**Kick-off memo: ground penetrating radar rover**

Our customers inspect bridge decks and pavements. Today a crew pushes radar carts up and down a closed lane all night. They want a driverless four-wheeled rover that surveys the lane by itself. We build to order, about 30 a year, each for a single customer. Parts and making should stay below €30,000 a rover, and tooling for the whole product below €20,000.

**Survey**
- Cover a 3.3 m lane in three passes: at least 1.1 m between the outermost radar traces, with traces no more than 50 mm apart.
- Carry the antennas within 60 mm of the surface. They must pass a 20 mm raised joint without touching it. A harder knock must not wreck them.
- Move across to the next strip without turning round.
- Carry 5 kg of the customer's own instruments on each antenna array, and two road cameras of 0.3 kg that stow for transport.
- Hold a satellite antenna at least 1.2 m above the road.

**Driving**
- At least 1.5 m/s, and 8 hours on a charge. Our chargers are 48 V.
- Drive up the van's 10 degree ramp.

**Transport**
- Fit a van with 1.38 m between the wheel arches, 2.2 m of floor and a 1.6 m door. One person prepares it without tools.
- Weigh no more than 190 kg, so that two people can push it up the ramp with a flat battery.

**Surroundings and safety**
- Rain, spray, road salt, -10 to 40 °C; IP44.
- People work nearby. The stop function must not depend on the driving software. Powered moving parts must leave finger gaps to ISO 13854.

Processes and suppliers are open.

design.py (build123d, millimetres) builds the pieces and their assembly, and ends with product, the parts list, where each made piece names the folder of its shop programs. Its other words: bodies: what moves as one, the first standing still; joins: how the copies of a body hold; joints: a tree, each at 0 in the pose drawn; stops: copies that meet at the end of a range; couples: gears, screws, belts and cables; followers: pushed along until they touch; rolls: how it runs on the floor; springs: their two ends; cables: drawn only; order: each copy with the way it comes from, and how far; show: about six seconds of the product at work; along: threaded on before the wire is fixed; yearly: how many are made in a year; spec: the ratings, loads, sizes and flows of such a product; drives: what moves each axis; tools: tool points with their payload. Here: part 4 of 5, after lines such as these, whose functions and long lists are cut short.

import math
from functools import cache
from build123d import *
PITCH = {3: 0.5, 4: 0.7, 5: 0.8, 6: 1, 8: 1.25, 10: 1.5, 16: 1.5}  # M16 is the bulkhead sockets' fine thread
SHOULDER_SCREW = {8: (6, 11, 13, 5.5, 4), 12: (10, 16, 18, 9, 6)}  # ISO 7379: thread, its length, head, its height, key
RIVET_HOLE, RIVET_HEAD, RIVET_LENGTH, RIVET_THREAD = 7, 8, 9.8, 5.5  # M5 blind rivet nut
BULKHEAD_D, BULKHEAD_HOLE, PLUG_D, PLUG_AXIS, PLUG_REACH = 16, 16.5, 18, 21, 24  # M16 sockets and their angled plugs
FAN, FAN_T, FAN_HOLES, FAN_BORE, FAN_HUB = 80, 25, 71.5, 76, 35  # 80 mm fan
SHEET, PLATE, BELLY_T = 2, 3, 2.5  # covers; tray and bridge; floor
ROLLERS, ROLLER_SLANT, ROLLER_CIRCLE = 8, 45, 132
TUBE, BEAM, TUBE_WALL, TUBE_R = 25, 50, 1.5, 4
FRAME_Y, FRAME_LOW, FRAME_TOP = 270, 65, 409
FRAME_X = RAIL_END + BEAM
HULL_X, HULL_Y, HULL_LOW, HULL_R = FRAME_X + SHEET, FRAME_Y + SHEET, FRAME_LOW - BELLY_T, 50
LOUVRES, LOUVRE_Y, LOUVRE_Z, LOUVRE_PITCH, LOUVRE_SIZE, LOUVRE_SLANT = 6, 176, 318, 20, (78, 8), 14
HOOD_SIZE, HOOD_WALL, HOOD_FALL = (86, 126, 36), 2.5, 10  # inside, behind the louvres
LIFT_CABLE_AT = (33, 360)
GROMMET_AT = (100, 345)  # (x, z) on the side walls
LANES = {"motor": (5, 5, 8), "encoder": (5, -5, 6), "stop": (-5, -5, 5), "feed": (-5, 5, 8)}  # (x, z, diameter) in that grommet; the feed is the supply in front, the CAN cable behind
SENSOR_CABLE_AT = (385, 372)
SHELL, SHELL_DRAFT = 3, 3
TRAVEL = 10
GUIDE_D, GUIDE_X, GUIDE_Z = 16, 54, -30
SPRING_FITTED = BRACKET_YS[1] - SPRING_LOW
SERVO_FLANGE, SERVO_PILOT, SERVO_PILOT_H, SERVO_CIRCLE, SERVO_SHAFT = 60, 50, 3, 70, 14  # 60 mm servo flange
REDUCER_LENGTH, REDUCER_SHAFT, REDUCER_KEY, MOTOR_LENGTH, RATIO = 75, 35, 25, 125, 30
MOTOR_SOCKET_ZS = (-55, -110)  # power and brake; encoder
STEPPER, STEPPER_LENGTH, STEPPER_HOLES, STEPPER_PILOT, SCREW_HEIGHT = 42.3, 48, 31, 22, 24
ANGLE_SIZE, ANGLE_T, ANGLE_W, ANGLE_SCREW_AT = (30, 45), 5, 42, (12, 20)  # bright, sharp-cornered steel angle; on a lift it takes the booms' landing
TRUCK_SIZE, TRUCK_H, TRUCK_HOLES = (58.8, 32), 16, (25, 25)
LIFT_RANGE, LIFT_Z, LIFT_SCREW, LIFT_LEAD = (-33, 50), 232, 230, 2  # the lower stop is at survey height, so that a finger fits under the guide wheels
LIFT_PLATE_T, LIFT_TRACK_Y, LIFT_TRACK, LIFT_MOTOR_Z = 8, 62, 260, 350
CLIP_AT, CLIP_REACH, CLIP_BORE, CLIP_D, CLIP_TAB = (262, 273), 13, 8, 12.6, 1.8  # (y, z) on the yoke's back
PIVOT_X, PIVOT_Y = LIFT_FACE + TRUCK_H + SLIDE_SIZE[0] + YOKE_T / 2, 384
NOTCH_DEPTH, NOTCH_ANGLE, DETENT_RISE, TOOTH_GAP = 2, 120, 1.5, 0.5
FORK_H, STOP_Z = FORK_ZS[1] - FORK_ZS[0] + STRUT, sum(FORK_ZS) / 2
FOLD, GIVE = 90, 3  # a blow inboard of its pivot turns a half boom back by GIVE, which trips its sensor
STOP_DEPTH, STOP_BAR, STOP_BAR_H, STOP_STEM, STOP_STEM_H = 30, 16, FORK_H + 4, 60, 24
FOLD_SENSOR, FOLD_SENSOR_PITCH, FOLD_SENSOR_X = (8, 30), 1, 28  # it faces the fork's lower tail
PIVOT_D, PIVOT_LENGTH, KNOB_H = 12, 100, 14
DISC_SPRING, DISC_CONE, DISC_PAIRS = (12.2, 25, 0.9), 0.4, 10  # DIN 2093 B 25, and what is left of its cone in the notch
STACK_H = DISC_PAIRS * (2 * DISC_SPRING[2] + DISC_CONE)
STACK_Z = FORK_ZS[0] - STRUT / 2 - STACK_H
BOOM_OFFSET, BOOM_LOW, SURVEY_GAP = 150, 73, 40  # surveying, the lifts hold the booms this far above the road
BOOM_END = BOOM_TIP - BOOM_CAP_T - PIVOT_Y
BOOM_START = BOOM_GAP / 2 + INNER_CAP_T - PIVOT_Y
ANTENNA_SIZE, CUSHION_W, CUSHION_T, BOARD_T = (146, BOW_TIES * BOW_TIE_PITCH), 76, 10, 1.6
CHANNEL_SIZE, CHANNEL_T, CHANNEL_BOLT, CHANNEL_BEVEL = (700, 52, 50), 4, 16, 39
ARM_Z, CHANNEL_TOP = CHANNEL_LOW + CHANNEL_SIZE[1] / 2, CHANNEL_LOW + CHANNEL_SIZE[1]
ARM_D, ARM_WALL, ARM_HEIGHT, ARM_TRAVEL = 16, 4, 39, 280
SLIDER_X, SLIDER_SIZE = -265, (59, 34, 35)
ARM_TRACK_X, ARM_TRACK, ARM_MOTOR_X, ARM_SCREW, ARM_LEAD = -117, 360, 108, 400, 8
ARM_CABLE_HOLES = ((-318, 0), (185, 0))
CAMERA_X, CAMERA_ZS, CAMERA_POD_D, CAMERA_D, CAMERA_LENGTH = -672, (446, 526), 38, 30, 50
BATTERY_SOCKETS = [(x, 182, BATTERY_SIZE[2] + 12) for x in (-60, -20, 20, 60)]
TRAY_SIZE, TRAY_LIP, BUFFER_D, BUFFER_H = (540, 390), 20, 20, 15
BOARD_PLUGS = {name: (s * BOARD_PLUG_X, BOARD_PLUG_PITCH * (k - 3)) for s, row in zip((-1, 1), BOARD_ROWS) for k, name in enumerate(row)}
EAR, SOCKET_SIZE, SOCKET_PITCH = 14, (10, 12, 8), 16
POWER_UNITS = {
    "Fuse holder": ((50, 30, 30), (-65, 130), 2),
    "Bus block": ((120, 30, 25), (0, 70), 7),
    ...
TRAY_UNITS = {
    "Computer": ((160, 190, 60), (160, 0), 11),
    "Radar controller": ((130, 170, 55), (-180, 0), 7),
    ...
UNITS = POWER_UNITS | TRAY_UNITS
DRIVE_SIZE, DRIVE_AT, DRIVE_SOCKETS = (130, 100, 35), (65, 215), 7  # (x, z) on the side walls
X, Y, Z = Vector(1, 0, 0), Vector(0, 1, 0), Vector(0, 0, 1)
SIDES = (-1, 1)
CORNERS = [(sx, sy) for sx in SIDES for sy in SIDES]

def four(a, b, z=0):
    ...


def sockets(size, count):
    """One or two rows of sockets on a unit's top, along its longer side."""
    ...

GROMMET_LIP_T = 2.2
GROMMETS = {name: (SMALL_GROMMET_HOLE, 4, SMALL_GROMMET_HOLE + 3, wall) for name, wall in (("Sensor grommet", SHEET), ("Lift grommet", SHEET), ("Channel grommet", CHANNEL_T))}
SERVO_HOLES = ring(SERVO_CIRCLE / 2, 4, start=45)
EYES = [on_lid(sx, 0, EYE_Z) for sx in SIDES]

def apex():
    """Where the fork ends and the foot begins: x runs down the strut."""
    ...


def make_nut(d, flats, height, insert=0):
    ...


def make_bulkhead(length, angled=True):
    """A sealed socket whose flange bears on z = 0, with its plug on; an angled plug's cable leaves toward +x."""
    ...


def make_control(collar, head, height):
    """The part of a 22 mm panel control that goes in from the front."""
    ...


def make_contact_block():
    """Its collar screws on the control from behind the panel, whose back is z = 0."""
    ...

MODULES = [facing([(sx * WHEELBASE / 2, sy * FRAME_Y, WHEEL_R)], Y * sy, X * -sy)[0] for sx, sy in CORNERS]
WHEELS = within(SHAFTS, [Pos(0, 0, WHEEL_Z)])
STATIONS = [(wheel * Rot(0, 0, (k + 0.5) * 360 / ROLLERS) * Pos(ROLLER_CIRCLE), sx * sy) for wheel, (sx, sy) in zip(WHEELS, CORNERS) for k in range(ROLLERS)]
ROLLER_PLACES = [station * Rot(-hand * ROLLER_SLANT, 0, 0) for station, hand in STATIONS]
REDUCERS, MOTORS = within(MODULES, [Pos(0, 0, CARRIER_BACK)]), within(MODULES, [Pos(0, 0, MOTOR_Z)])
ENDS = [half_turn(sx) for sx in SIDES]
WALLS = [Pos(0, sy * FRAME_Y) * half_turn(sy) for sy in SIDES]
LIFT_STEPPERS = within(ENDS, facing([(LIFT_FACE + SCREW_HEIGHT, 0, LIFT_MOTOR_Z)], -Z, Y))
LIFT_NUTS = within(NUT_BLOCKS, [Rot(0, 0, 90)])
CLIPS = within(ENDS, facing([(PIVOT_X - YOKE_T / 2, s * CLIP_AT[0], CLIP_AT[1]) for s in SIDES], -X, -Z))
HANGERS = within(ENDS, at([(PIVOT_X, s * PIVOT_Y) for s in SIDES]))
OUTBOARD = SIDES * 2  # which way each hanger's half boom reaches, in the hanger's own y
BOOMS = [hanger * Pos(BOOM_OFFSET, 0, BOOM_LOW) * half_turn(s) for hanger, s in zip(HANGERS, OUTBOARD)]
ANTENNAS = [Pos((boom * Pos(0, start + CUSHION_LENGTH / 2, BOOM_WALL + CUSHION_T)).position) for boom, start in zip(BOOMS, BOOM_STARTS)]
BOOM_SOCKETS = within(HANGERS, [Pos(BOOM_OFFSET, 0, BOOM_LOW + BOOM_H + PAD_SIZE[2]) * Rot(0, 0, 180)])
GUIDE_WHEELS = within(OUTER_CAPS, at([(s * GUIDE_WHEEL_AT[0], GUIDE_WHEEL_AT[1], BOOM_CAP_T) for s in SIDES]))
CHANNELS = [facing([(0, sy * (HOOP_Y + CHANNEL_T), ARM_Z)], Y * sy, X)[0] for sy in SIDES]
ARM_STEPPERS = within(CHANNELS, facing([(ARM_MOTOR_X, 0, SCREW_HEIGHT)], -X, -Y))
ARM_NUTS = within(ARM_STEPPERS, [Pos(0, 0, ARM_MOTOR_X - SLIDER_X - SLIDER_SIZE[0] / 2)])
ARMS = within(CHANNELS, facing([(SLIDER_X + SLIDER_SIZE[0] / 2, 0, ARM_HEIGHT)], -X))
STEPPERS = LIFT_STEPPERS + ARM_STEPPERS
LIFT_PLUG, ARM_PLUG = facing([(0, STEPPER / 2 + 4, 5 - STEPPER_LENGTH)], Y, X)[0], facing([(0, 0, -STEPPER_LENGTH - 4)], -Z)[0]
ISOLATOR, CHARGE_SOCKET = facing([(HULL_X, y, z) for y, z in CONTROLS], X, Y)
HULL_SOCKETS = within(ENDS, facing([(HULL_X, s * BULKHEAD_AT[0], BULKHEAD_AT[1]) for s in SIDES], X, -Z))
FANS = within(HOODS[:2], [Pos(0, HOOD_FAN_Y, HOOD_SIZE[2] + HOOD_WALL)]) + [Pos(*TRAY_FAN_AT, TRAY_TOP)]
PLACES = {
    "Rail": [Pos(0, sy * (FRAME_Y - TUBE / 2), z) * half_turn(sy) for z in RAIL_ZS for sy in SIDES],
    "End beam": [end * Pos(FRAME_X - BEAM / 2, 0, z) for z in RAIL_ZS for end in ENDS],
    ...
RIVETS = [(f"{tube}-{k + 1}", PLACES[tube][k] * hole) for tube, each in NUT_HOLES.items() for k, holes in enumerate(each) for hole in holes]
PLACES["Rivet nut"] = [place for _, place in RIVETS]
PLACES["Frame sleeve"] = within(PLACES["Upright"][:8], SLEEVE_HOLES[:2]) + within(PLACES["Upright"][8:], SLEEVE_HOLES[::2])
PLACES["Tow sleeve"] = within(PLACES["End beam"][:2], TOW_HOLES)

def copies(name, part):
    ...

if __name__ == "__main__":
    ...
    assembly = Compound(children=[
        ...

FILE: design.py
        *copies("Charge terminals", make_contact_block()),  # Charge terminals
        *copies("Reset button", make_control(29.5, 24, 24)),  # Reset button
        *copies("Reset contacts", make_contact_block()),  # Reset contacts
        *copies("Release socket", make_control(30, 26, 24)),  # Release socket
        *copies("Release terminals", make_contact_block()),  # Release terminals
        *copies("Hull socket", make_bulkhead(12)),  # Hull socket
        *copies("Socket nut", make_nut(BULKHEAD_D, 24, 8)),  # Socket nut
    ])


# ---------------------------------------------------------------- pieces
def made(name, material, finish, **more):
    return {name: {"folder": name.lower().replace(" ", "_"), "material": material, "finish": finish, **more}}


def bought(name, sold_as, finish=None, material=None, grams=None, **more):
    given = {"bought": sold_as, "finish": finish, "material": material, "grams": grams, **more}
    return {name: {word: value for word, value in given.items() if value is not None}}


def thread(d, start, way, male=False, pitch=None):
    return {"male": male, "d": d, "pitch": pitch or PITCH[d], "from": list(start), "to": list(Vector(start) + way)}


ORANGE, WHITE, BLACK, GRAPHITE = "#f26a12 paint", "#eeeef0 paint", "black paint", "#434447 paint"
STEEL, HARDENED, BENT, MILLED, ACETAL = "mild steel S235", "case-hardening steel 16MnCr5", "aluminium 5052-H32", "aluminium 6061-T6", "acetal (POM)"
REDUCER = f"planetary gearbox 60 mm, {RATIO} to 1, 40 N m"
SERVO = "servo motor 60 mm, 48 V 400 W, 3000 rpm, 1.27 N m, with 24 V spring brake and 17 bit encoder"
SCREWS = {
    "ISO4762 M3x8": ["Stepper screw", "Board screw"],
    "ISO4762 M3x10": ["Lift rail screw", "Nut screw", "Arm rail screw"],
    "ISO4762 M3x20": ["Slide screw", "Slider screw"],
    "ISO4762 M4x16": ["Motor screw"],
    "ISO4762 M4x30": ["Fan screw"],
    "ISO4762 M5x25": ["Mast screw"],
    "ISO4762 M5x60": ["Reducer screw"],
    "ISO4762 M6x25": ["Lift bolt"],
    "ISO4762 M6x35": ["Yoke screw"],
    "ISO4762 M8x20": ["Hub screw"],
    "ISO4762 M8x25": ["Shaft screw"],
    "ISO4762 M8x35": ["Stop screw"],
    "ISO7380 M4x8": ["Panel screw", "Hatch screw", "Power screw", "Unit screw", "Drive screw"],
    "ISO7380 M4x10": ["Angle screw", "Case screw", "Leg screw"],
    "ISO7380 M5x10": ["Clip screw", "Tray screw"],
    "ISO7380 M5x12": ["Wall screw", "End screw", "Deck screw"],
    "ISO7380 M5x16": ["Belly screw", "Lid screw", "Channel screw", "Bridge screw", "Louvre screw"],
    "ISO7380 M6x12": ["Battery screw"],
    "ISO7380 M6x14": ["Lug screw"],
    "ISO7380 M6x16": ["Guide screw"],
    "ISO7380 M6x20": ["Module bolt"],
    "ISO7380 M8x35": ["Foot screw"],
}


def screw_drive(name, lead, length):
    sold_as = f"sealed NEMA 17 stepper, 2 A, with Tr8 x {lead} lead screw of {length} mm and brass nut"
    holes = [thread(3, p, Z * -4.5) for p in four(STEPPER_HOLES / 2, STEPPER_HOLES / 2)]
    return (bought(f"{name} stepper", sold_as, BLACK, "laminated steel", 364, threads=holes)
            | bought(f"{name} screw", sold_as, "rolled steel", "stainless steel 304", round(length / 3))
            | bought(f"{name} nut", sold_as, "brass", "brass", 14))


def rail_and_carriage(name, length):
    sold_as = f"stainless profile rail and sealed carriages, miniature 15, long, {length} long, 6.37 kN"
    holes = [thread(3, p, Z * -4) for p in four(TRUCK_HOLES[0] / 2, TRUCK_HOLES[1] / 2, TRUCK_H)]
    return (bought(f"{name} rail", sold_as, "ground steel", "stainless steel 440C", round(1.06 * length))
            | bought(f"{name} carriage", sold_as, "ground steel", "stainless steel 440C", 92, threads=holes)
            | bought(f"{name} stop", "male-female hexagon standoff M4 x 10 + 8, 7 across flats, brass", "brass", "brass", 4, threads=[thread(4, (0, 0, 0), Z * -8, male=True)]))


def panel_control(front, back, sold_as, finish):
    return (bought(front, sold_as, finish, "PA6", 30, threads=[thread(22, (0, 0, 0), Z * -13, True, 1.5)])
            | bought(back, sold_as, "grey plastic", "PA6", 45, threads=[thread(22, (0, 0, 0), Z * -14, False, 1.5)]))


def shoulder_screw(name, d, length, grams):
    size, reach, *_ = SHOULDER_SCREW[d]
    relief = 0.43 * size
    return bought(name, f"shoulder screw {d} x {length}, M{size}, ISO 7379, 12.9, zinc flake coated", "zinc steel", "alloy steel 12.9", grams,
                  threads=[thread(size, (0, 0, -relief), Z * (relief - reach), male=True)])


def bulkhead(name, sold_as, length):
    return bought(name, f"sealed M16 bulkhead {sold_as}", "nickel", "brass", 45, threads=[thread(BULKHEAD_D, (0, 0, 0), Z * -length, male=True)])


PIECES = {}
for entry in [
    *[made(name, STEEL, BLACK) for name in ("Rail", "End beam", "Cross tube", "Upright", "Frame sleeve", "Tow sleeve", "Hoop post", "Hoop beam", "Module bracket")],
    *[made(name, BENT, ORANGE) for name in ("Belly plate", "Side wall", "Front panel", "Rear panel", "Pod wall", "Sill", "Louvre plate", "Module cover")],
    *[made(name, "structural steel S355", ORANGE) for name in ("Hanger fork", "Hanger foot")],
    *[made(name, BENT, WHITE) for name in ("Side panel", "Lift case", "Lift hatch", "Boom pad")],
    *[made(name, BENT, "aluminium") for name in ("Bridge leg", "Power bridge", "Tray", "Nut bar", "Antenna shield")],
    *[made(name, "ASA", "#f26a12 plastic") for name in ("Deck shell", "Lid")],
    made("Coaming", "ABS", "black plastic"),
    *[made(name, MILLED, WHITE) for name in ("Mast foot", "Mast", "Camera arm", "Camera pod")],
    *[made(name, MILLED, "aluminium") for name in ("Roller core", "Carrier", "Bump sleeve", "Guide hub")],
    made("Wheel hub", MILLED, "grey anodised aluminium"),
    *[made(name, MILLED, "black anodised aluminium") for name in ("Roller lug", "Lift plate", "Lift slide")],
    made("Motor angle", "structural steel S355", BLACK),
    *[made(name, MILLED, "black anodised aluminium") for name in ("Arm channel", "Arm slider", "Arm collar")],
    made("Wheel disc", MILLED, GRAPHITE),
    made("Roller tread", "rubber NR", "#a9abb1 rubber"),
    made("Roller axle", "aluminium 7075-T6", "grey anodised aluminium"),
    made("Shaft cap", "stainless steel 303", "stainless steel"),
    made("Notch ring", HARDENED, "zinc steel"),
    made("Fold knob", HARDENED, ORANGE, threads=[thread(10, (0, 0, 0), Z * KNOB_H)]),
    *[made(name, MILLED, ORANGE) for name in ("Yoke", "Fold stop")],
    made("Wheel shaft", "stainless steel 420", "stainless steel"),
    made("Guide shaft", "hardened shaft steel", "ground steel"),
    made("Nut block", ACETAL, "white plastic"),
    made("Bump ring", "rubber NR", "black rubber"),
    made("Spring", "stainless steel 304", "stainless steel"),
    made("Eye bezel", "PA12", "white plastic"),
    made("Vent hood", "PA12", "black plastic"),
    *[made(name, "PVC", "#f4f4f6 plastic") for name in ("Boom housing", "Rear housing")],
    *[made(name, "HDPE", "white plastic") for name in ("Wear strip", "Rear wear strip")],
    made("Inner cap", ACETAL, "black plastic"),
    made("Outer cap", MILLED, "#77787b paint"),
    made("Guide tyre", "rubber NR", "black rubber"),
    made("Snout shutter", "rubber EPDM", "black rubber"),
    *[made(name, "foam", "grey foam") for name in ("Antenna cushion", "Boom spacer")],
    made("Antenna absorber", "foam", "black foam"),
    *[made(name, "foam", "black foam") for name in ("Corner seal", "End seal", "Lid gasket", "Channel gasket", "Groove seal", "Groove plug", "Module gasket", "Mast gasket", "Filter mat")],  # closed cells, but for the mat
    *[made(name, "FR4", "green plastic") for name in ("Antenna board", "Motion board")],
    *[bought(name, size, "stainless steel") for size, names in SCREWS.items() for name in names],
    *[bought(name, "CLINCH M4") for name in ("Panel nut", "Hatch nut", "Leg nut", "Bridge nut", "Tray nut", "Drive nut")],
    *[bulkhead(name, "socket with two coaxial and ten signal contacts, and its angled plug", 12) for name in ("Boom socket", "Hull socket")],
    bulkhead("Mast socket", "coaxial feed-through, and its plug", TUBE + 11),
    *[bought(name, "BEARING 6900") for name in ("Roller inner ring", "Roller outer ring")],
    *[bought(name, "BEARING 6005") for name in ("Wheel inner ring", "Wheel outer ring")],
    *[bought(name, "CLINCH M5") for name in ("Deck nut", "Louvre nut")],
    bought("Battery nut", "CLINCH M6"),
    *[bought(name, "ISO4035 M16x1.5") for name in ("Socket nut", "Mast socket nut")],
    bought("Standoff", "STANDOFF M3x10"),
    bought("Sensor nut", "ISO4035 M8x1", "stainless steel"),
    bought("Ring dowel", "ISO2338 4x10", "stainless steel"),
    bought("Roof sleeve", "round spacer 8.4 x 14 x 5, stainless", "stainless steel", "stainless steel 304", 4),
    bought("Set screw", "ISO4026 M4x4"),
    bought("Eye screw", "TAPPING 3.5x13"),
    bought("Cap screw", "TAPPING 3.5x25"),
    bought("Hood screw", "TAPPING 3.5x32"),
    bought("Friction washer", "NYLON M12"),
    *[bought(name, "plastic washer M5, 5.3 x 15 x 1.2, wide, nylon", "white nylon", "pa66", 0.2) for name in ("Deck washer", "Lid washer", "Mast washer")],
    bought("Disc spring", f"stack of {2 * DISC_PAIRS} disc springs, {DISC_PAIRS} nested pairs in series, DIN 2093 B, 25 x 12.2 x 0.9, 862 N, zinc flake coated", "zinc steel", "spring steel", 53),
    bought("Guide bush", "linear ball bush 16 x 28 x 70, long, 1230 N", "ground steel", "bearing steel", 145),
    bought("Tow eye", "eye bolt DIN580 M8, 140 kg, steel C15E, zinc-plated", "zinc steel", "zinc steel", 47, threads=[thread(8, (0, 0, 0), Z * -13, male=True)]),
    *[bought(name, "axial fan 80 x 80 x 25, 12 V 2 W, 64 m3/h", "black plastic", "pbt, glass-filled", grams) for name, grams in (("Fan frame", 44), ("Fan rotor", 30))],
    bought("Hub bush", "flanged plain bush 8 x 10 x 5.5, flange 15, plastic", "dark grey plastic", "filled pa6 with solid lubricant", 0.4),
    bought("Cable clip", "rubber-lined cable clip for an 8 mm bundle and an M5 screw", "zinc steel", "zinc steel", 6),
    bought("Grommet", "split rubber grommet for four cables, 30 mm hole, for 2 mm sheet", "black rubber", "rubber", 5, flexible=True),
    bought("Rivet nut", "blind rivet nut M5, countersunk head, sheet 0.5-3, steel", "zinc steel", "zinc steel", 1.6, threads=[thread(5, (0, 0, -RIVET_LENGTH), Z * RIVET_THREAD)]),
    bought("Key", "parallel key DIN6885 A 6 x 6 x 32, steel C45", "bright steel", "steel C45", 9),
    bought("Shaft seal", "rotary shaft seal 25 x 40 x 7, type AS, nbr", "black rubber", "rubber", 12),
    *[bought(name, f"split, narrow-lipped rubber grommet, {bore} mm bore, for {wall} mm sheet", "black rubber", "rubber", round(hole / 9), flexible=True)
      for name, (hole, bore, _, wall) in GROMMETS.items()],
    shoulder_screw("Guide axle", 8, 16, 14),
    shoulder_screw("Pivot pin", PIVOT_D, PIVOT_LENGTH, 104),
    bought("Buffer", "rubber buffer mount 20 x 15 M5, stud 10 mm and tapped hole", "black rubber", "rubber", 15,
           threads=[thread(5, (0, 0, 0), Z * -10, male=True), thread(5, (0, 0, BUFFER_H), Z * -8)]),
    bought("Lift buffer", "hollow rubber buffer 25 x 10.5 x 32, ISO 10069-1, CR 70 Shore A", "black rubber", "rubber CR", 18),
    bought("Reducer case", REDUCER, "aluminium", "aluminium", 750,
           threads=[thread(5, p, Z * -13) for p in SERVO_HOLES] + [thread(4, (x, y, -REDUCER_LENGTH), Z * 12) for x, y, _ in SERVO_HOLES]),
    bought("Reducer output", REDUCER, "bright steel", "steel", 240),
    bought("Reducer input", REDUCER, "bright steel", "steel", 110),
    bought("Motor case", SERVO, BLACK, "aluminium", 1350),
    bought("Motor rotor", SERVO, "bright steel", "steel", 350),
    screw_drive("Lift", LIFT_LEAD, LIFT_SCREW),
    screw_drive("Arm", ARM_LEAD, ARM_SCREW),
    rail_and_carriage("Lift", LIFT_TRACK),
    rail_and_carriage("Arm", ARM_TRACK),
    bought("Battery", "lithium battery pack 48 V 50 Ah, 100 A, with protection board, thermistor and fused charge port", "#27456e paint", "aluminium", 17000),
    bought("Servo drive", "sealed servo drive 48 V, 12 A, 30 A peak, CANopen, with safe torque off and a brake output on its own 24 V input", BLACK, "aluminium", 400),
    bought("Fuse holder", "fuse holder with fuse 58 V 80 A", "black plastic", "PA6", 70),
    bought("Bus block", "two-pole distribution block 100 A, with 10 A branch fuses", "grey plastic", "PA6", 160),
    bought("Contactor", "two-pole DC contactor 48 V 100 A, 24 V coil, with mirror contact, precharge relay and two fused outputs of 30 A", "black plastic", "PA6", 450),
    bought("Precharge resistor", "wire-wound resistor 22 ohm 50 W in aluminium housing", "aluminium", "aluminium", 35),
    bought("Safety relay", "two-channel safety relay 24 V with two stop inputs, manual reset, contactor monitoring and six outputs of 4 A", "yellow plastic", "PA6", 300),
    bought("Inertial unit", "inertial measuring unit 5 V, RS485", "red paint", "aluminium", 60),
    bought("Aux converter", "DC converter 48 V to 24 V, 8 A", "aluminium", "aluminium", 260),
    bought("Computer converter", "DC converter 48 V to 12 V, 10 A", "aluminium", "aluminium", 260),
    bought("Radar converter", "isolated and filtered DC converter 48 V to 12 V, 5 A", "aluminium", "aluminium", 260),
    bought("Computer", "fanless industrial computer 12 V 45 W", "dark grey paint", "aluminium", 1900),
    bought("Radar controller", "ground radar controller 12 V 25 W, four ports for switched arrays", "aluminium", "aluminium", 1300),
    bought("Satellite receiver", "RTK satellite receiver 5 V 2 W", "blue paint", "aluminium", 280),
    bought("Router", "mobile network and Wi-Fi router 12 V 5 W", BLACK, "aluminium", 240),
    bought("Mast antenna", "helical satellite antenna 5 V, 50 mm dome", "#eeeef0 plastic", "ASA", 70),
    *[bought(name, "sealed time-of-flight depth camera head 24 V 4 W, 100 x 75 degrees, with glass front", "#2b3350 paint", "aluminium", 55) for name in ("Front camera", "Rear camera")],
    bought("Safety controller", "safety controller 24 V 8 W, with field evaluation for two depth camera heads and five two-channel inputs", "yellow plastic", "PA6", 250),
    bought("Radio stop", "fail-safe radio stop receiver 24 V 2 W, two channels, with its hand-held sender", "yellow plastic", "PA6", 130),
    bought("Fold sensor", "fail-safe inductive sensor M8 x 1 x 30, flush, 24 V, range 3 mm, with a switching window of 1.4 to 2.4 mm and two outputs", "stainless steel", "stainless steel 304", 9,
           threads=[thread(FOLD_SENSOR[0], (0, 0, 0), Z * FOLD_SENSOR[1], True, FOLD_SENSOR_PITCH)]),
    bought("Road camera", "sealed ball-head camera 5 V, 30 x 50", "#c9cacd paint", "aluminium", 70),
    bought("Range sensor", "sealed infrared range sensor 5 V, 4 m, adhesive back", "#7a2a12 plastic", "PC", 12),
    panel_control("Stop button", "Stop contacts", "latching mushroom stop button for a 22 mm hole, two NC contacts, 24 V 3 A", "red plastic"),
    panel_control("Isolator knob", "Isolator contacts", "battery isolator switch 22 mm, 60 V 100 A", "black plastic"),
    panel_control("Charge socket", "Charge terminals", "capped charge socket 22 mm, 60 V 15 A", "black plastic"),
    panel_control("Reset button", "Reset contacts", "sealed push button for a 22 mm hole, one NO contact, 24 V 3 A", "blue plastic"),
    panel_control("Release socket", "Release terminals", "capped two-pole socket 22 mm, 24 V 5 A", "yellow plastic"),
]:
    PIECES |= entry


def of(pieces, unit=0, units=1):
    """The copies of these pieces that belong to one of several like units."""
    names = []
    for piece in pieces.split(", "):
        each = len(PLACES[piece]) // units
        names += [f"{piece}-{unit * each + k + 1}" for k in range(each)]
    return names


def place_of(copy):
    piece, _, number = copy.rpartition("-")
    return PLACES[piece][int(number) - 1]


def spot(place, point=(0, 0, 0)):
    return [round(v, 3) for v in (place * Pos(point)).position]


def heading(place, way=Z):
    return [round(v, 5) + 0 for v in (place * Pos(way)).position - place.position]


def pairs(first, second, how):
    """Joins each copy of the first list to its share of the second."""
    return [[first[k * len(first) // len(second)], copy, how] for k, copy in enumerate(second)]


# ---------------------------------------------------------------- bodies and joints
WHEEL_NAMES = ["front left", "front right", "rear left", "rear right"]
END_NAMES, SIDE_NAMES = ["front", "rear"], ["left", "right"]
BOOM_NAMES = ["front right", "front left", "rear left", "rear right"]
HOUSINGS, STRIPS = of("Boom housing, Rear housing"), of("Wear strip, Rear wear strip")
SURVEY_LIFT = SURVEY_GAP - BOOM_LOW
BODIES, JOINTS, STOPS, COUPLES, FOLLOWERS, DRIVES, SPRINGS = {"frame": of("Rail")}, [], [], [], [], [], []


def joint(name, kind, on, body, place, axis, **more):
    BODIES[name] = body
    JOINTS.append({"name": name, "type": kind, "on": on, "moves": name, "at": spot(place), "axis": list(axis), **more})


for i, name in enumerate(WHEEL_NAMES):
    carrier, wheel, rotor = f"{name} suspension", f"{name} wheel", f"{name} rotor"
    lower_rings, upper_rings = of("Bump ring", i, 4)[::2], of("Bump ring", i, 4)[1::2]
    joint(carrier, "slide", "frame", of("Carrier, Guide bush, Bump sleeve, Snout shutter, Wheel outer ring, Shaft seal, Reducer case, Reducer screw, Motor case, Motor screw", i, 4) + upper_rings,
          MODULES[i] * Pos(0, 0, GUIDE_Z), Z, range=[-TRAVEL, TRAVEL], holds_by="load")
    joint(wheel, "hinge", carrier, of("Wheel shaft, Wheel inner ring, Reducer output, Key, Wheel hub, Wheel disc, Hub screw, Roller axle, Roller inner ring, "
                                      "Roller lug, Lug screw, Shaft cap, Shaft screw", i, 4), WHEELS[i], Y)
    joint(rotor, "hinge", carrier, of("Motor rotor, Reducer input", i, 4), MOTORS[i], Y)
    for k in range(i * ROLLERS, (i + 1) * ROLLERS):
        joint(f"roller {k + 1}", "hinge", wheel, of("Roller core, Roller tread, Roller outer ring", k, 4 * ROLLERS), ROLLER_PLACES[k], heading(ROLLER_PLACES[k]))
    STOPS += [{"joint": carrier, "at": -TRAVEL, "between": [of("Bump sleeve", i, 4)[0], lower_rings[0]]}, {"joint": carrier, "at": TRAVEL, "between": [upper_rings[0], f"Module bracket-{i + 1}"]}]
    SPRINGS += [{"copy": copy, "from": [carrier, spot(place_of(copy))], "to": ["frame", spot(place_of(copy), (0, 0, SPRING_FITTED))]} for copy in of("Spring", i, 4)]
    COUPLES.append({"follows": rotor, "drive": wheel, "ratio": RATIO, "between": of("Reducer input, Reducer output", i, 4), "unit": True})
    DRIVES.append({"joint": wheel, "by": of("Motor case, Motor rotor", i, 4), "rated": 35, "peak": 70, "speed": 600, "brake": True})

for i, name in enumerate(END_NAMES):
    lift, slide, block = f"{name} lift", f"{name} float", f"Nut block-{i + 1}"
    joint(lift, "slide", "frame", of("Nut block, Lift nut", i, 2) + of("Nut screw", i, 4), LIFT_NUTS[i], Z, range=list(LIFT_RANGE))
    joint(f"{lift} screw", "hinge", "frame", of("Lift screw", i, 2), LIFT_STEPPERS[i], Z)
    # The nut block carries the slide on its buffer; a bump under a guide wheel or a wear strip lifts it off.
    joint(slide, "slide", lift, of("Lift slide, Lift buffer, Lift carriage, Slide screw, Yoke, Yoke screw, Cable clip, Clip screw, Fold stop, Stop screw, Fold sensor, Sensor nut, Notch ring, Ring dowel", i, 2),
          LIFT_NUTS[i], Z, range=[0, LIFT_RANGE[1]], holds_by="load")
    STOPS += [{"joint": lift, "at": LIFT_RANGE[0], "between": [block, f"Lift plate-{i + 1}"]}, {"joint": slide, "at": 0, "between": [f"Lift buffer-{i + 1}", block]}]
    STOPS += [{"joint": moved, "at": LIFT_RANGE[1], "between": [of("Lift carriage", i, 2)[1], of("Lift stop", i, 2)[0]]} for moved in (lift, slide)]
    COUPLES.append({"follows": f"{lift} screw", "drive": lift, "ratio": -360 / LIFT_LEAD, "between": of("Lift screw, Lift nut", i, 2), "unit": True})
    DRIVES.append({"joint": lift, "by": of("Lift stepper, Lift screw", i, 2), "rated": 260, "peak": 260, "speed": 20})

for i, name in enumerate(BOOM_NAMES):
    fold, detent, end, (fork, stop), catch = f"{name} fold", f"{name} detent", END_NAMES[i // 2], of("Hanger fork, Fold stop", i, 4), of("Fold knob, Notch ring", i, 4)
    joint(fold, "hinge", f"{end} float",
          of("Hanger fork, Hanger foot, Friction washer, Foot screw, Boom pad, Roof sleeve, Nut bar, Boom socket, Antenna cushion, Antenna board, Antenna shield, Antenna absorber, "
             "Inner cap, Outer cap, Cap screw, Guide axle", i, 4) + [HOUSINGS[i]] + STRIPS[2 * i:2 * i + 2] + of("Boom spacer")[i:i + 1],
          HANGERS[i] * Pos(0, 0, STOP_Z), Z * OUTBOARD[i], range=[-GIVE, FOLD], holds_by=catch)
    joint(detent, "slide", fold, of("Fold knob, Pivot pin", i, 4), HANGERS[i] * Pos(0, 0, STOP_Z), Z, range=[0, DETENT_RISE])
    STOPS += [{"joint": fold, "at": end, "between": [fork, stop]} for end in (-GIVE, FOLD)]
    FOLLOWERS.append({"joint": detent, "between": catch, "toward": -1})
    SPRINGS.append({"copy": f"Disc spring-{i + 1}", "from": [detent, spot(HANGERS[i], (0, 0, STACK_Z))], "to": [fold, spot(HANGERS[i], (0, 0, STACK_Z + STACK_H))]})
    for k in (2 * i, 2 * i + 1):
        joint(f"guide wheel {k + 1}", "hinge", fold, of("Guide hub, Hub bush, Guide tyre", k, 8), GUIDE_WHEELS[k], Y)

for i, name in enumerate(SIDE_NAMES):
    arm = f"{name} camera arm"
    joint(arm, "slide", "frame", of("Arm slider, Arm carriage, Arm nut, Slider screw, Camera arm, Arm collar, Camera pod, Road camera, Set screw", i, 2) + of("Nut screw", i + 2, 4),
          ARM_NUTS[i], X, range=[0, ARM_TRAVEL])
    joint(f"{arm} screw", "hinge", "frame", of("Arm screw", i, 2), ARM_STEPPERS[i], X)
    STOPS += [{"joint": arm, "at": end, "between": [f"Arm carriage-{i + 1}", post]} for end, post in zip((0, ARM_TRAVEL), of("Arm stop", i, 2))]
    COUPLES.append({"follows": f"{arm} screw", "drive": arm, "ratio": -360 / ARM_LEAD, "between": of("Arm screw, Arm nut", i, 2), "unit": True})
    DRIVES.append({"joint": arm, "by": of("Arm stepper, Arm screw", i, 2), "rated": 120, "peak": 120, "speed": 40})

for k, place in enumerate(FANS):
    joint(f"fan {k + 1}", "hinge", "frame", of("Fan rotor", k, len(FANS)), place, heading(place))

# ---------------------------------------------------------------- joins
# Steel is MIG welded and aluminium TIG welded; every screw gets thread locker, and the fold detents get grease.
# The hull's butt seams, the boom caps and pads and the depth cameras are bedded in sealant, which has no piece here
JOINS = [
    *[[f"Rail-{2 * level + side}", f"{tube}-{2 * level + end}", "weld"] for tube in ("Cross tube", "End beam") for level in (0, 1) for side in (1, 2) for end in (1, 2)],
    *[join for level in (0, 1) for join in pairs(of("Rail", level, 2), of("Upright")[:8], "weld") + pairs(of("End beam", level, 2), of("Upright")[8:], "weld")],
    *pairs(of("Cross tube", 1, 2), of("Hoop post"), "weld"),
    *pairs(of("Hoop beam"), of("Hoop post"), "weld"),
    *pairs(of("Upright"), of("Frame sleeve"), "weld"),
    *pairs(of("End beam", 0, 2), of("Tow sleeve"), "weld"),
    *[[tube, nut, "crimp"] for (tube, _), nut in zip(RIVETS, of("Rivet nut"))],
    *pairs(of("Front panel, Rear panel"), of("Lift grommet"), "snap"),
    *[join for piece in ("Vent hood", "Corner seal", "End seal") for join in pairs(of("Front panel, Rear panel"), of(piece), "glue")],
    *pairs(of("Module bracket"), of("Bump ring")[::2], "glue"),
    *pairs(of("Bump sleeve"), of("Bump ring")[1::2], "glue"),
    *[join for first, second, how in [
        ("Side wall", "Pod wall", "weld"), ("Side wall", "Sill", "weld"), ("Sill", "Pod wall", "weld"),
        ("Hanger fork", "Hanger foot", "weld"), ("Camera pod", "Camera arm", "weld"),
        ("Side wall", "Deck nut", "press"), ("Side wall", "Drive nut", "press"), ("Pod wall", "Panel nut", "press"), ("Lift case", "Hatch nut", "press"),
        ("Belly plate", "Battery nut", "press"), ("Bridge leg", "Leg nut", "press"), ("Power bridge", "Bridge nut", "press"), ("Tray", "Tray nut", "press"), ("Tray", "Standoff", "press"),
        ("Side wall", "Grommet", "snap"), ("Side wall", "Sensor grommet", "snap"), ("Arm channel", "Channel grommet", "snap"),
        ("Roller core", "Roller tread", "overmould"), ("Guide hub", "Guide tyre", "overmould"),
        ("Roller core", "Roller outer ring", "press"), ("Roller axle", "Roller inner ring", "press"),
        ("Carrier", "Bump sleeve", "glue"), ("Bump sleeve", "Guide bush", "glue"), ("Carrier", "Shaft seal", "press"), ("Wheel shaft", "Wheel inner ring", "press"), ("Carrier", "Wheel outer ring", "glue"),
        ("Carrier", "Snout shutter", "press"), ("Guide hub", "Hub bush", "press"), ("Yoke", "Ring dowel", "press"), ("Lift slide", "Lift buffer", "glue"),
        ("Front panel, Rear panel", "Louvre nut", "press"), ("Boom housing, Rear housing", "Boom pad", "glue"),
        ("Antenna board", "Antenna cushion", "glue"), ("Antenna board", "Antenna shield", "glue"), ("Antenna shield", "Antenna absorber", "glue"), ("Boom housing", "Boom spacer", "glue"),
        ("Camera arm", "Arm collar", "glue"), ("Arm slider", "Camera arm", "glue"), ("Deck shell", "Range sensor", "glue"),
        ("Mast foot", "Mast", "glue"), ("Mast", "Mast antenna", "glue"), ("Mast foot", "Mast gasket", "glue"), ("Module cover", "Module gasket", "glue"),
        ("Deck shell", "Coaming, Channel gasket", "glue"), ("Coaming", "Lid gasket", "glue"), ("Arm channel", "Groove seal", "glue"), ("Arm channel", "Groove plug", "glue"),
    ] for join in pairs(of(first), of(second), how)],
]


# ---------------------------------------------------------------- order of assembly
def put(names, way=Z, travel=100, frame=Location()):
    return [{"put": names, "from": heading(frame, way), "travel": travel}]


def along(names, frame, *moves):
    return [{"put": names, "path": [heading(frame, move) for move in moves]}]


def fit(names, travel=30, way=Z):
    """Each copy comes in along an axis of its own: a screw, a nut, a ring."""
    ways = {}
    for name in names:
        ways.setdefault(tuple(heading(place_of(name), way)), []).append(name)
    return [{"put": alike, "from": list(way), "travel": travel} for way, alike in ways.items()]


def group(name, *steps):
    return [{"group": name, "steps": [step for some in steps for step in some]}]


def roller_steps(k):
    one = lambda pieces: of(pieces, k, 4 * ROLLERS)
    place = ROLLER_PLACES[k]
    rings = [list(pair) for pair in zip(one("Roller inner ring"), one("Roller outer ring"))]
    return group(f"roller {k + 1}", put(one("Roller core")), put(one("Roller tread"), Z, 150, place), put(one("Roller axle"), Z, 170, place),
                 *[put(pair, Z * s, 25, place) for pair, s in zip(rings, SIDES)], *[put([lug], Z * s, 25, place) for lug, s in zip(one("Roller lug"), SIDES)])


def wheel_steps(i):
    one, place = lambda pieces: of(pieces, i, 4), WHEELS[i]
    inner, outer = one("Wheel disc")
    rollers = range(i * ROLLERS, (i + 1) * ROLLERS)
    return [step for k in rollers for step in roller_steps(k)] + group(
        f"wheel {i + 1}", put([inner]), put(one("Wheel hub"), Z, 30, place), *[along([f"@roller {k + 1}"], STATIONS[k][0], Z * 4, X * 90) for k in rollers],
        put([outer], Z, 30, place), fit(one("Hub screw, Lug screw")))


def module_steps(i):
    one, place = lambda pieces: of(pieces, i, 4), MODULES[i]
    rings, sleeves = [list(pair) for pair in zip(one("Wheel inner ring"), one("Wheel outer ring"))], [2 * i, 2 * i + 1]
    return (group(f"shaft {i + 1}", put(one("Wheel shaft")), put(rings[0], -Z, 20, place), put(rings[1], Z, 95, place))
            + [step for k in sleeves for step in group(f"sleeve {k + 1}", put(of("Bump sleeve", k, 8)), fit(of("Guide bush", k, 8), 80))]
            + group(f"carrier {i + 1}", put(one("Carrier")), put([f"@sleeve {k + 1}" for k in sleeves], Y, 100, place), put([f"@shaft {i + 1}"], -Z, 150, place),
                    put(one("Shaft seal"), Z, 80, place), fit(one("Key")), put(one("Reducer case, Reducer output, Reducer input"), -Z, 40, place), fit(one("Reducer screw"), 70),
                    put(one("Motor case, Motor rotor"), -Z, 40, place), fit(one("Motor screw")), fit(one("Bump ring")[1::2]), put(one("Spring"), Y, 80, place))
            # Held at the bottom of its travel, the carrier goes in with its springs squeezed by only 4.
            + group(f"module {i + 1}", put(one("Module bracket")), fit(one("Bump ring")[::2], 10), put([f"@carrier {i + 1}"], -Z, 150, place),
                    put(one("Guide shaft"), Y, 180, place), fit(one("Guide screw")))
            + group(f"cover {i + 1}", put(one("Module cover")), fit(one("Module gasket"), 10, -Z))
            + put([f"@module {i + 1}"], Z, 300, place) + put([f"@cover {i + 1}"], Z, 100, place) + fit(one("Module bolt"), 50) + fit(one("Snout shutter"), 100))


def stepper_steps(name, i, k):
    return group(f"stepper {k + 1}", put(of("Motor angle", k, 4)), put(of(f"{name} stepper, {name} screw", i, 2), -Z, 420, STEPPERS[k]), fit(of("Stepper screw", k, 4), 12))


def lift_steps(i):
    one, place = lambda pieces: of(pieces, i, 2), ENDS[i]
    return (stepper_steps("Lift", i, i)
            + group(f"block {i + 1}", put(one("Nut block")), put(one("Lift nut"), -Z, 20), fit(of("Nut screw", i, 4), 15))
            + group(f"slide {i + 1}", put(one("Lift slide")), put(one("Lift buffer"), -Z, 40))
            + group(f"lift {i + 1}", put(one("Lift plate")), put(one("Lift rail"), X, 30, place), fit(one("Lift rail screw")),
                    *[put(one("Lift carriage")[k::2], Z, 200) for k in range(2)], fit(one("Lift stop")), put([f"@block {i + 1}"], X, 50, place),
                    put([f"@slide {i + 1}"], X, 50, place), fit(one("Slide screw")), put([f"@stepper {i + 1}"], Z, 290), fit(of("Angle screw", i, 4), 12))
            + group(f"case {i + 1}", put(one("Lift case")), fit(one("Hatch nut"), 10)))


def arm_steps(i):
    one, place = lambda pieces: of(pieces, i, 2), CHANNELS[i]
    return (stepper_steps("Arm", i, i + 2)
            + group(f"slider {i + 1}", put(one("Arm slider")), put(one("Arm nut"), X, 20), fit(of("Nut screw", i + 2, 4), 15), put([f"@stepper {i + 3}"], X, 420))
            + group(f"camera {i + 1}", put(one("Camera pod")), put(one("Camera arm"), X, 20), put(one("Arm collar"), X, 420), put(one("Road camera"), -Z, 60), fit(one("Set screw"), 10))
            + put(one("Channel gasket"), Z, 80, place) + put(one("Arm channel"), Z, 80, place) + fit(one("Channel screw, Channel grommet"))
            + put(one("Groove plug"), Z, 70) + put(one("Groove seal"), Z, 15)
            + put(one("Arm rail"), Z, 60, place) + fit(one("Arm rail screw")) + put(one("Arm carriage"), -X, 120) + fit(one("Arm stop"))
            + put([f"@slider {i + 1}"], Z, 60, place) + fit(one("Slider screw") + of("Angle screw", i + 2, 4), 40)
            + put([f"@camera {i + 1}"], -X, 70))


def boom_steps(i):
    """The socket's tail is led out of the housing's end and plugged to the board, which then slides in."""
    one, place = lambda pieces: of(pieces, i, 4), BOOMS[i]
    wheels, slide_in = [2 * i, 2 * i + 1], lambda names: put(names, Y, BOOM_END - BOOM_START + 10, place)
    return (group(f"hanger {i + 1}", put(one("Hanger fork")), put(one("Hanger foot"), X, 30, HANGERS[i] * apex().location))
            + [step for k in wheels for step in group(f"guide wheel {k + 1}", put(of("Guide hub", k, 8)), fit(of("Guide tyre", k, 8)), fit(of("Hub bush", k, 8)))]
            + group(f"shield {i + 1}", put(one("Antenna shield")), put(one("Antenna absorber"), -Z, 40))
            + group(f"antenna {i + 1}", put(one("Antenna board")), put(one("Antenna cushion"), -Z, 20), put([f"@shield {i + 1}"], Z, 20))
            + group(f"boom {i + 1}", put([HOUSINGS[i]]), slide_in(STRIPS[2 * i:2 * i + 2]), slide_in(one("Nut bar")), fit(one("Roof sleeve")), put(one("Boom pad")),
                    fit(one("Boom socket")), slide_in([f"@antenna {i + 1}"]),
                    *[slide_in([spacer]) for spacer in of("Boom spacer")[i:i + 1]], put([f"@hanger {i + 1}"]), fit(one("Foot screw"), 40), fit(one("Inner cap, Outer cap")),
                    fit(one("Cap screw")), put([f"@guide wheel {k + 1}" for k in wheels], Y, 30, place), fit(one("Guide axle"), 40)))


def fold_steps(i):
    """The pin's own thread draws the disc springs together."""
    one = lambda pieces: of(pieces, i, 4)
    return (fit(one("Ring dowel"), 10) + fit(one("Notch ring"), 10) + put([f"@boom {i + 1}"], X, 150, HANGERS[i]) + put(one("Friction washer"), -X, 50, HANGERS[i])
            + fit(one("Fold knob")) + fit(one("Disc spring"), 20, -Z) + fit(one("Pivot pin"), PIVOT_LENGTH + 20) + fit(one("Fold sensor")) + fit(one("Sensor nut")))


def end_steps(i, panel):
    one = lambda pieces: of(pieces, i, 2)
    controls = fit(of("Isolator knob, Charge socket")) + fit(of("Isolator contacts, Charge terminals"), 30, -Z)
    fans = [step for k in range(2) for step in fit(of("Fan frame, Fan rotor", k, len(FANS)))] + fit(of("Hood screw"), 40)
    return group(f"end {i + 1}", put(of(panel)), fit(one("Louvre nut, Hull socket, Lift grommet")), fit(one("Socket nut, Vent hood")), (fans, controls)[i])


def side_steps(i):
    one, place = lambda pieces: of(pieces, i, 2), WALLS[i]
    return group(f"side {i + 1}", put(one("Side wall")), put(one("Pod wall"), Y, 50, place), put(one("Sill"), Y, 170, place),
                 fit(one("Deck nut, Drive nut, Panel nut, Grommet, Sensor grommet"), 10), fit(one("Servo drive"), 160), fit(one("Drive screw")))


ORDER = [step for steps in [
    put(of("Rail", 0, 2)), put(of("Cross tube, End beam", 0, 2)), put(of("Upright")), fit(of("Frame sleeve, Tow sleeve"), 60), put(of("Rail", 1, 2)),
    put(of("Cross tube, End beam", 1, 2)), put(of("Hoop post")), put(of("Hoop beam")), fit(of("Rivet nut"), 15), fit(of("Mast socket"), 40), fit(of("Mast socket nut"), 15),
    group("belly", put(of("Belly plate")), fit(of("Battery nut"), 10)), put(["@belly"], -Z, 30), fit(of("Belly screw")),
    *[group(f"leg {i + 1}", put(of("Bridge leg", i, 2)), fit(of("Leg nut", i, 2), 10)) + put([f"@leg {i + 1}"], -Y, 450) for i in range(2)], fit(of("Bridge screw")),
    fit(of("Buffer")),
    *[side_steps(i) + put([f"@side {i + 1}"], Y, 120, WALLS[i]) for i in range(2)], fit(of("Wall screw")),
    fit(of("Side panel"), 30, Y), fit(of("Panel screw")),
    *[end_steps(i, panel) + put([f"@end {i + 1}"], X, 110, ENDS[i]) for i, panel in enumerate(("Front panel", "Rear panel"))], fit(of("End screw, Tow eye")),
    *[module_steps(i) for i in range(4)],
    *[lift_steps(i) + put([f"@lift {i + 1}"], X, 60, ENDS[i]) + fit(of("Lift bolt", i, 2), 50) for i in range(2)],
    *[put([f"@case {i + 1}"], X, 110, ENDS[i]) for i in range(2)], fit(of("Case screw")),
    put(of("Corner seal"), Z, 20), put(of("End seal"), Z, 20), put(of("Deck shell"), Z, 300), fit(of("Deck washer")), fit(of("Deck screw, Range sensor")), put(of("Coaming"), Z, 30), put(of("Lid gasket"), Z, 30),
    fit(of("Filter mat"), 30, -Z), *[put(of("Louvre plate", i, 2), X, 30, ENDS[i]) for i in range(2)], fit(of("Louvre screw")),
    put(of("Yoke"), Y, 820), fit(of("Yoke screw"), 50), fit(of("Lift hatch")), fit(of("Hatch screw")), fit(of("Fold stop"), 10), fit(of("Stop screw"), 60),
    fit(of("Cable clip"), 10), fit(of("Clip screw"), 15),
    *[arm_steps(i) for i in range(2)],
    # Battery, power bridge and tray go in by the hatchway, as they come out in service.
    put(of("Battery"), Z, 560), fit(of("Battery screw")),
    group("power", put(of("Power bridge")), fit(of("Bridge nut"), 10), fit(of(", ".join(POWER_UNITS))), fit(of("Power screw"))),
    along(["@power"], Location(), Z * 221, X * 650), along(of("Leg screw"), Location(), Z * 230, X * 650),
    group("tray", put(of("Tray")), fit(of("Tray nut"), 10), fit(of("Standoff"), 15, -Z), fit(of(", ".join(TRAY_UNITS) + ", Motion board")),
          fit(of("Fan frame, Fan rotor", 2, len(FANS))), fit(of("Unit screw, Board screw, Fan screw"), 40)),
    along(["@tray"], Location(), Z * 20, X * 72, Z * 54, X * 730), fit(of("Tray screw")),
    group("lid", put(of("Lid")), fit(of("Front camera, Rear camera")), fit(of("Eye bezel")), fit(of("Eye screw, Stop button, Reset button, Release socket")),
          fit(of("Stop contacts, Reset contacts, Release terminals"), 20, -Z)),
    put(["@lid"], Z, 150), fit(of("Lid washer")), fit(of("Lid screw")),
    group("mast", *[put(of(piece), Z, 50) for piece in ("Mast foot", "Mast", "Mast antenna")], put(of("Mast gasket"), -Z, 10)),
    put(["@mast"]), fit(of("Mast washer")), fit(of("Mast screw")),
    *[wheel_steps(i) + put([f"@wheel {i + 1}"], Z, 170, WHEELS[i]) + fit(of("Shaft cap", i, 4), 90) + fit(of("Shaft screw", i, 4), 110) for i in range(4)],
    *[boom_steps(i) + fold_steps(i) for i in range(4)],
] for step in steps]

# ---------------------------------------------------------------- cables
# Rails
#   48 V, 80 A     battery, fuse, isolator, bus block (16 mm2 single cores); the charge socket leads straight to the battery, 15 A
#   48 V, 30 A x 2 both poles from the bus block to the contactor; from its fused outputs to the front servo drive of each side, and on to the rear one (2 x 4 mm2)
#   24 V, 8 A      aux converter to the motion board, which feeds the safety relay and, by the CAN cables, the drives' logic only;
#                  on from the relay to the safety controller (1 A), which feeds the two depth cameras, the four fold sensors and the radio stop
#   24 V, switched from the safety relay: the contactor's coil, the stepper drivers, and by a stop cable to each servo drive its brake (0.4 A)
#   12 V, 10 A     computer converter to the two inlet fans and the computer, which feeds router and tray fan (12 V), road cameras, receiver and inertial unit (5 V)
#   12 V, 5 A      radar converter to the radar controller, which feeds the antenna boards' switches and amplifiers
#   5 V, 1 A       the motion board's regulator, for its own logic and the range sensors
# Wheel motors and their brakes: each from its servo drive in the side bay (3 x 1.5 + 2 x 0.5 mm2); encoders: a screened cable to the same drive.
# Lift and camera arm steppers: each from its driver on the motion board (4 x 0.5 mm2); at low current they find their zero against a stop.
# Range sensors: four inputs of the motion board. Road cameras, receiver, inertial unit, radar controller and battery data: ports of the computer.
# Stop buttons: two channels, in series, to the safety relay. Its contacts take the 24 V off all four brakes, which close by their springs whatever the
# firmware does; they open both torque-off channels of each drive, drop the contactor and cut the stepper drivers' supply.
# Protective stop: the safety controller opens the relay's second input, on two channels, when a depth camera sees something in the field ahead or behind
# (as wide as the booms, and 1.2 m beyond them at full speed), when a half boom leaves its place by more than a degree, or when the radio stop is pressed or
# falls silent. Folded booms are a mode of their own, at 0.3 m/s. It hands the depth data on to the computer.
# Reset button: the relay closes again only when it is pressed and the contactor's mirror contact shows it open. The drives' capacitors then charge
# through the precharge resistor (2.2 A at most) before the main contacts close.
# Release socket: a 24 V pack with a hold-to-run button opens the brakes for towing, through the dropped relay and a core of its own in each stop cable
# (two torque-off channels, brake supply, release, 0 V; 5 x 0.5 mm2).
# The motion board triggers the radar from the wheels' encoder counts. Each boom and the mast unplug at a bulkhead socket.
BEND, STOP_BACK = 4, -SHELL - 45  # cable diameters; the back of a control in the lid
RED, DARK, GREY, BLUE, YELLOW = "red rubber", "black rubber", "grey rubber", "blue rubber", "yellow rubber"
PORT_NAMES = {
    "Battery": "data, minus, plus, charge",
    "Fuse holder": "out, in",
    "Bus block": "radar, computer, minus, aux, return, contactor, plus",
    "Contactor": "right, left, precharge, coil, return, in",
    "Precharge resistor": "leads",
    "Inertial unit": "data",
    "Safety relay": "front left, front right, rear left, rear right, coil, controller, board, buttons, reset, release",
    "Aux converter": "in, out",
    "Computer converter": "left fan, in, out, right fan",
    "Radar converter": "in, out",
    "Computer": "supply, router, left camera, inertial, radar, host, safety, right camera, receiver, battery, fan",
    "Radar controller": "supply, rear left, front left, data, trigger, front right, rear right",
    "Satellite receiver": "antenna, data",
    "Router": "data",
    "Safety controller": "front left, front right, front eye, rear left, rear right, radio, rear eye, data, relay",
    "Radio stop": "output",
}
DRIVE_PORTS = ["supply link", "CAN link", "supply", "CAN", "stop", "motor", "encoder"]


def point(place, *at):
    return (place * Pos(*at)).position


def port(unit, name):
    if unit == "Motion board":
        return point(PLACES[unit][0], *BOARD_PLUGS[name], BOARD_T)
    row = BATTERY_SOCKETS if unit == "Battery" else sockets(*UNITS[unit][::2])
    return point(PLACES[unit][0], row[PORT_NAMES[unit].split(", ").index(name)])


def drive_port(sx, sy, name):
    return Vector(sx * DRIVE_AT[0], sy * (HULL_Y + DRIVE_SIZE[2] + SOCKET_SIZE[2]), DRIVE_AT[1] + sockets(DRIVE_SIZE, DRIVE_SOCKETS)[DRIVE_PORTS.index(name)].X)


def rise(start, level):
    return [start, Vector(start.X, start.Y, level)]


def shaft(x, y, start, end):
    return [(x, y, start), (x, y, end)]


def into_bay(sx, sy, name, reach):
    """Through its hole in the side wall's grommet to a servo drive."""
    end, (dx, dz, _) = drive_port(sx, sy, name), LANES.get(name, LANES["feed"])
    x, z = sx * (GROMMET_AT[0] + dx), GROMMET_AT[1] + dz
    return [(x, sy * (FRAME_Y - 60), z), (x, sy * reach, z), (end.X, sy * reach, end.Z), end]


def cable(d, finish, *stretches):
    """A stretch is a body and the corners of the way along it; between two stretches the cable hangs in a loop."""
    through = []
    for body, corners in stretches:
        corners = [Vector(corner) for corner in corners]
        ways = [(b - a).normalized() for a, b in zip(corners, corners[1:])]
        points = [(corners[0], ways[0])]
        for corner, before, after in zip(corners[1:], ways, ways[1:]):
            back = BEND * d * math.tan(math.radians(before.get_angle(after)) / 2)
            points += [(corner - before * back, before), (corner + after * back, after)]
        points.append((corners[-1], ways[-1]))
        through += [[body, [round(v, 2) for v in p], [round(v, 4) for v in way]] for k, (p, way) in enumerate(points) if not k or (p - points[k - 1][0]).length > 0.5]
    return {"d": d, "finish": finish, "through": through}


def onto(corners, end):
    """Goes on at the same height, and down onto a socket."""
    return corners + rise(port(*end), Vector(corners[-1]).Z)[::-1]


def lead(d, finish, corners, end=None):
    return cable(d, finish, ("frame", onto(corners, end) if end else corners))


def leave(start, level, x, y, *heights):
    """Up from a socket, across, and then up or down."""
    return rise(port(*start), level) + [(x, y, z) for z in (level, *heights)]


def hop(d, finish, start, end, level):
    return lead(d, finish, rise(port(*start), level), end)


def climb(d, finish, start, low, x, y, high, end):
    """From the power bridge, round the tray's edge, to a unit on the tray."""
    return lead(d, finish, leave(start, low, x, y, high), end)


def from_panel(control, y, x, level):
    """From a control's terminals behind the rear panel, upward."""
    start = point(control, y, 0, -SHEET - 45)
    return [start] + shaft(x, start.Y, start.Z, level)


def from_lid(control, x, level):
    """From a control's terminals inside the lid, downward."""
    start = point(control, 0, 0, STOP_BACK)
    return [start] + shaft(x, start.Y, start.Z, level)


def motor_cable(i, name, d, finish, reach):
    (sx, sy), start = CORNERS[i], point(MOTORS[i], 0, SERVO_FLANGE / 2 + 12, MOTOR_SOCKET_ZS[name == "encoder"])
    way = into_bay(sx, sy, name, reach)
    x, _, z = way[0]
    return cable(d, finish, (f"{WHEEL_NAMES[i]} suspension", rise(start, start.Z + 15)), ("frame", [(sx * 200, sy * (start.Y * sy + 110), z), (x, sy * (start.Y * sy + 110), z)] + way[1:]))


def range_cable(i, x, level):
    (sx, sy), sensor = CORNERS[i], PLACES["Range sensor"][i]
    hole = Vector(sx * SENSOR_CABLE_AT[0], sy * FRAME_Y, SENSOR_CABLE_AT[1])
    inside = hole - Y * sy * 90
    return lead(4, GREY, [sensor.position, point(sensor, 0, 0, -30), hole + Y * sy * 30, inside] + shaft(sx * x, inside.Y, inside.Z, level),
                ("Motion board", f"{WHEEL_NAMES[i]} range"))


def lift_cable(i, x, level):
    (y, z), start, out = LIFT_CABLE_AT, point(LIFT_STEPPERS[i] * LIFT_PLUG, 0, 0, 0), PIVOT_X + 15
    way = [point(ENDS[i], *p) for p in [(out, 0, start.Z)] + shaft(out, y, start.Z, z) + shaft(x, y, z, level)]
    return lead(4, DARK, [start] + way, ("Motion board", f"{END_NAMES[i]} lift"))


def stop_cable(i, x, level):
    sx, sy = CORNERS[i]
    return lead(5, YELLOW, leave(("Safety relay", WHEEL_NAMES[i]), level, sx * x, sy * 165) + into_bay(sx, sy, "stop", 372))


def fan_cable(i, level):
    """From the inboard side of an inlet fan to the converter."""
    inboard = -SIDES[i]
    start = Vector(-FRAME_X + HOOD_SIZE[2] + HOOD_WALL + FAN_T - 2, -inboard * (LOUVRE_Y - FAN / 2), level)
    return lead(3, DARK, [start, start + Y * inboard * 25], ("Computer converter", f"{SIDE_NAMES[i]} fan"))


def through_channel(i, hole, height, depth, level):
    """Through a hole in an arm channel's web, then upward inside the lid."""
    inside = point(CHANNELS[i], *hole, -depth)
    return [point(CHANNELS[i], *hole, height)] + rise(inside, level)


def arm_cable(i, depth, level):
    start = point(ARM_STEPPERS[i] * ARM_PLUG, 0, 0, 0)
    return lead(4, DARK, [start] + through_channel(i, ARM_CABLE_HOLES[1], SCREW_HEIGHT, depth, level), ("Motion board", f"{SIDE_NAMES[i]} arm"))


def camera_cable(i, depth, level):
    """It runs inside the arm, then in a loop that lies on the channel's lower flange."""
    (x, y), start = ARM_CABLE_HOLES[0], point(PLACES["Road camera"][i], 0, 0, CAMERA_LENGTH)
    lane, turn, low = SIDES[i] * (CHANNEL_SIZE[1] / 2 - CHANNEL_T - 2.5), ARM_MOTOR_X - ANGLE_SIZE[0] - ARM_TRAVEL / 2 - 9, 12
    loop = [point(CHANNELS[i], *p) for p in ((SLIDER_X + 70, lane, ARM_HEIGHT), (turn, lane, ARM_HEIGHT), (turn, lane, low), (x + 28, lane, low))]
    return cable(3, DARK, (f"{SIDE_NAMES[i]} camera arm", rise(start, ARM_Z) + [ARMS[i].position]),
                 ("frame", loop), ("frame", onto(through_channel(i, (x, y), GROMMET_LIP_T, depth, level), ("Computer", f"{SIDE_NAMES[i]} camera"))))


def antenna_tail(i):
    """From the board, through the shield's slot, to the back of the boom's socket."""
    start, end = point(ANTENNAS[i], 0, 0, BOARD_T), point(BOOM_SOCKETS[i], 0, 0, -12)
    return {"d": 3, "finish": DARK, "through": [[f"{BOOM_NAMES[i]} fold", spot(Pos(p)), list(Z)] for p in (start, end)]}


def yoke_loop(i, shift):
    """Through the clip on the yoke, and in a hanging loop to the hull's plug; two cables lie side by side here."""
    clip, end = point(CLIPS[i], CLIP_REACH, 0, CLIP_D / 2 + shift), point(HULL_SOCKETS[i], PLUG_REACH, 0, PLUG_AXIS - shift)
    inboard = point(ENDS[i // 2], 0, -OUTBOARD[i], 0)
    return [clip - inboard * 20] + rise(clip + inboard * 30, end.Z), [end - Z * 15, end]


def antenna_cable(i):
    """From the boom's plug through the foot's V and under the pivot."""
    start, (held, plug) = point(BOOM_SOCKETS[i], PLUG_REACH, 0, PLUG_AXIS), yoke_loop(i, -1.5)
    return cable(5, DARK, (f"{BOOM_NAMES[i]} fold", [start, point(HANGERS[i], 20, 0, start.Z)]), (f"{END_NAMES[i // 2]} float", held), ("frame", plug))


def fold_cable(i):
    """From the fold sensor, back under its stop block."""
    start, turn = (point(PLACES["Fold sensor"][i], 0, 0, FOLD_SENSOR[1] + out) for out in (0, 14))
    under, (held, plug) = [turn - Z * 26, point(PLACES["Fold sensor"][i], 0, 0, -STOP_STEM) - Z * 26], yoke_loop(i, 2.5)
    return cable(3, DARK, (f"{END_NAMES[i // 2]} float", [start, turn] + under), (f"{END_NAMES[i // 2]} float", held), ("frame", plug))


def trip_cable(i, x, level):
    """A fold sensor's cores, from the back of the hull's socket to the safety controller."""
    start = point(HULL_SOCKETS[i], 0, 0, -12) - Z * 5
    return lead(3, YELLOW, [start] + shaft(SIDES[i // 2] * x, start.Y, start.Z, level), ("Safety controller", BOOM_NAMES[i]))


def eye_cable(i, level):
    return lead(4, DARK, [EYES[i].position] + rise(point(EYES[i], 0, 0, -25), level), ("Safety controller", f"{END_NAMES[i]} eye"))


def radar_cable(i, x, level):
    start = point(HULL_SOCKETS[i], 0, 0, -12)
    return lead(5, DARK, [start] + shaft(SIDES[i // 2] * x, start.Y, start.Z, level), ("Radar controller", BOOM_NAMES[i]))


CABLES = [
    # power
    hop(8, RED, ("Battery", "plus"), ("Fuse holder", "in"), 355),
    hop(8, DARK, ("Battery", "minus"), ("Bus block", "minus"), 345),
    lead(8, RED, from_panel(ISOLATOR, -7, 415, 375), ("Fuse holder", "out")),
    lead(8, RED, from_panel(ISOLATOR, 7, 415, 345), ("Bus block", "plus")),
    lead(7, DARK, from_panel(CHARGE_SOCKET, 0, 415, 305), ("Battery", "charge")),
    hop(8, RED, ("Bus block", "contactor"), ("Contactor", "in"), 380),
    hop(8, DARK, ("Bus block", "return"), ("Contactor", "return"), 400),
    hop(4, DARK, ("Contactor", "precharge"), ("Precharge resistor", "leads"), 372),
    hop(6, DARK, ("Bus block", "aux"), ("Aux converter", "in"), 385),
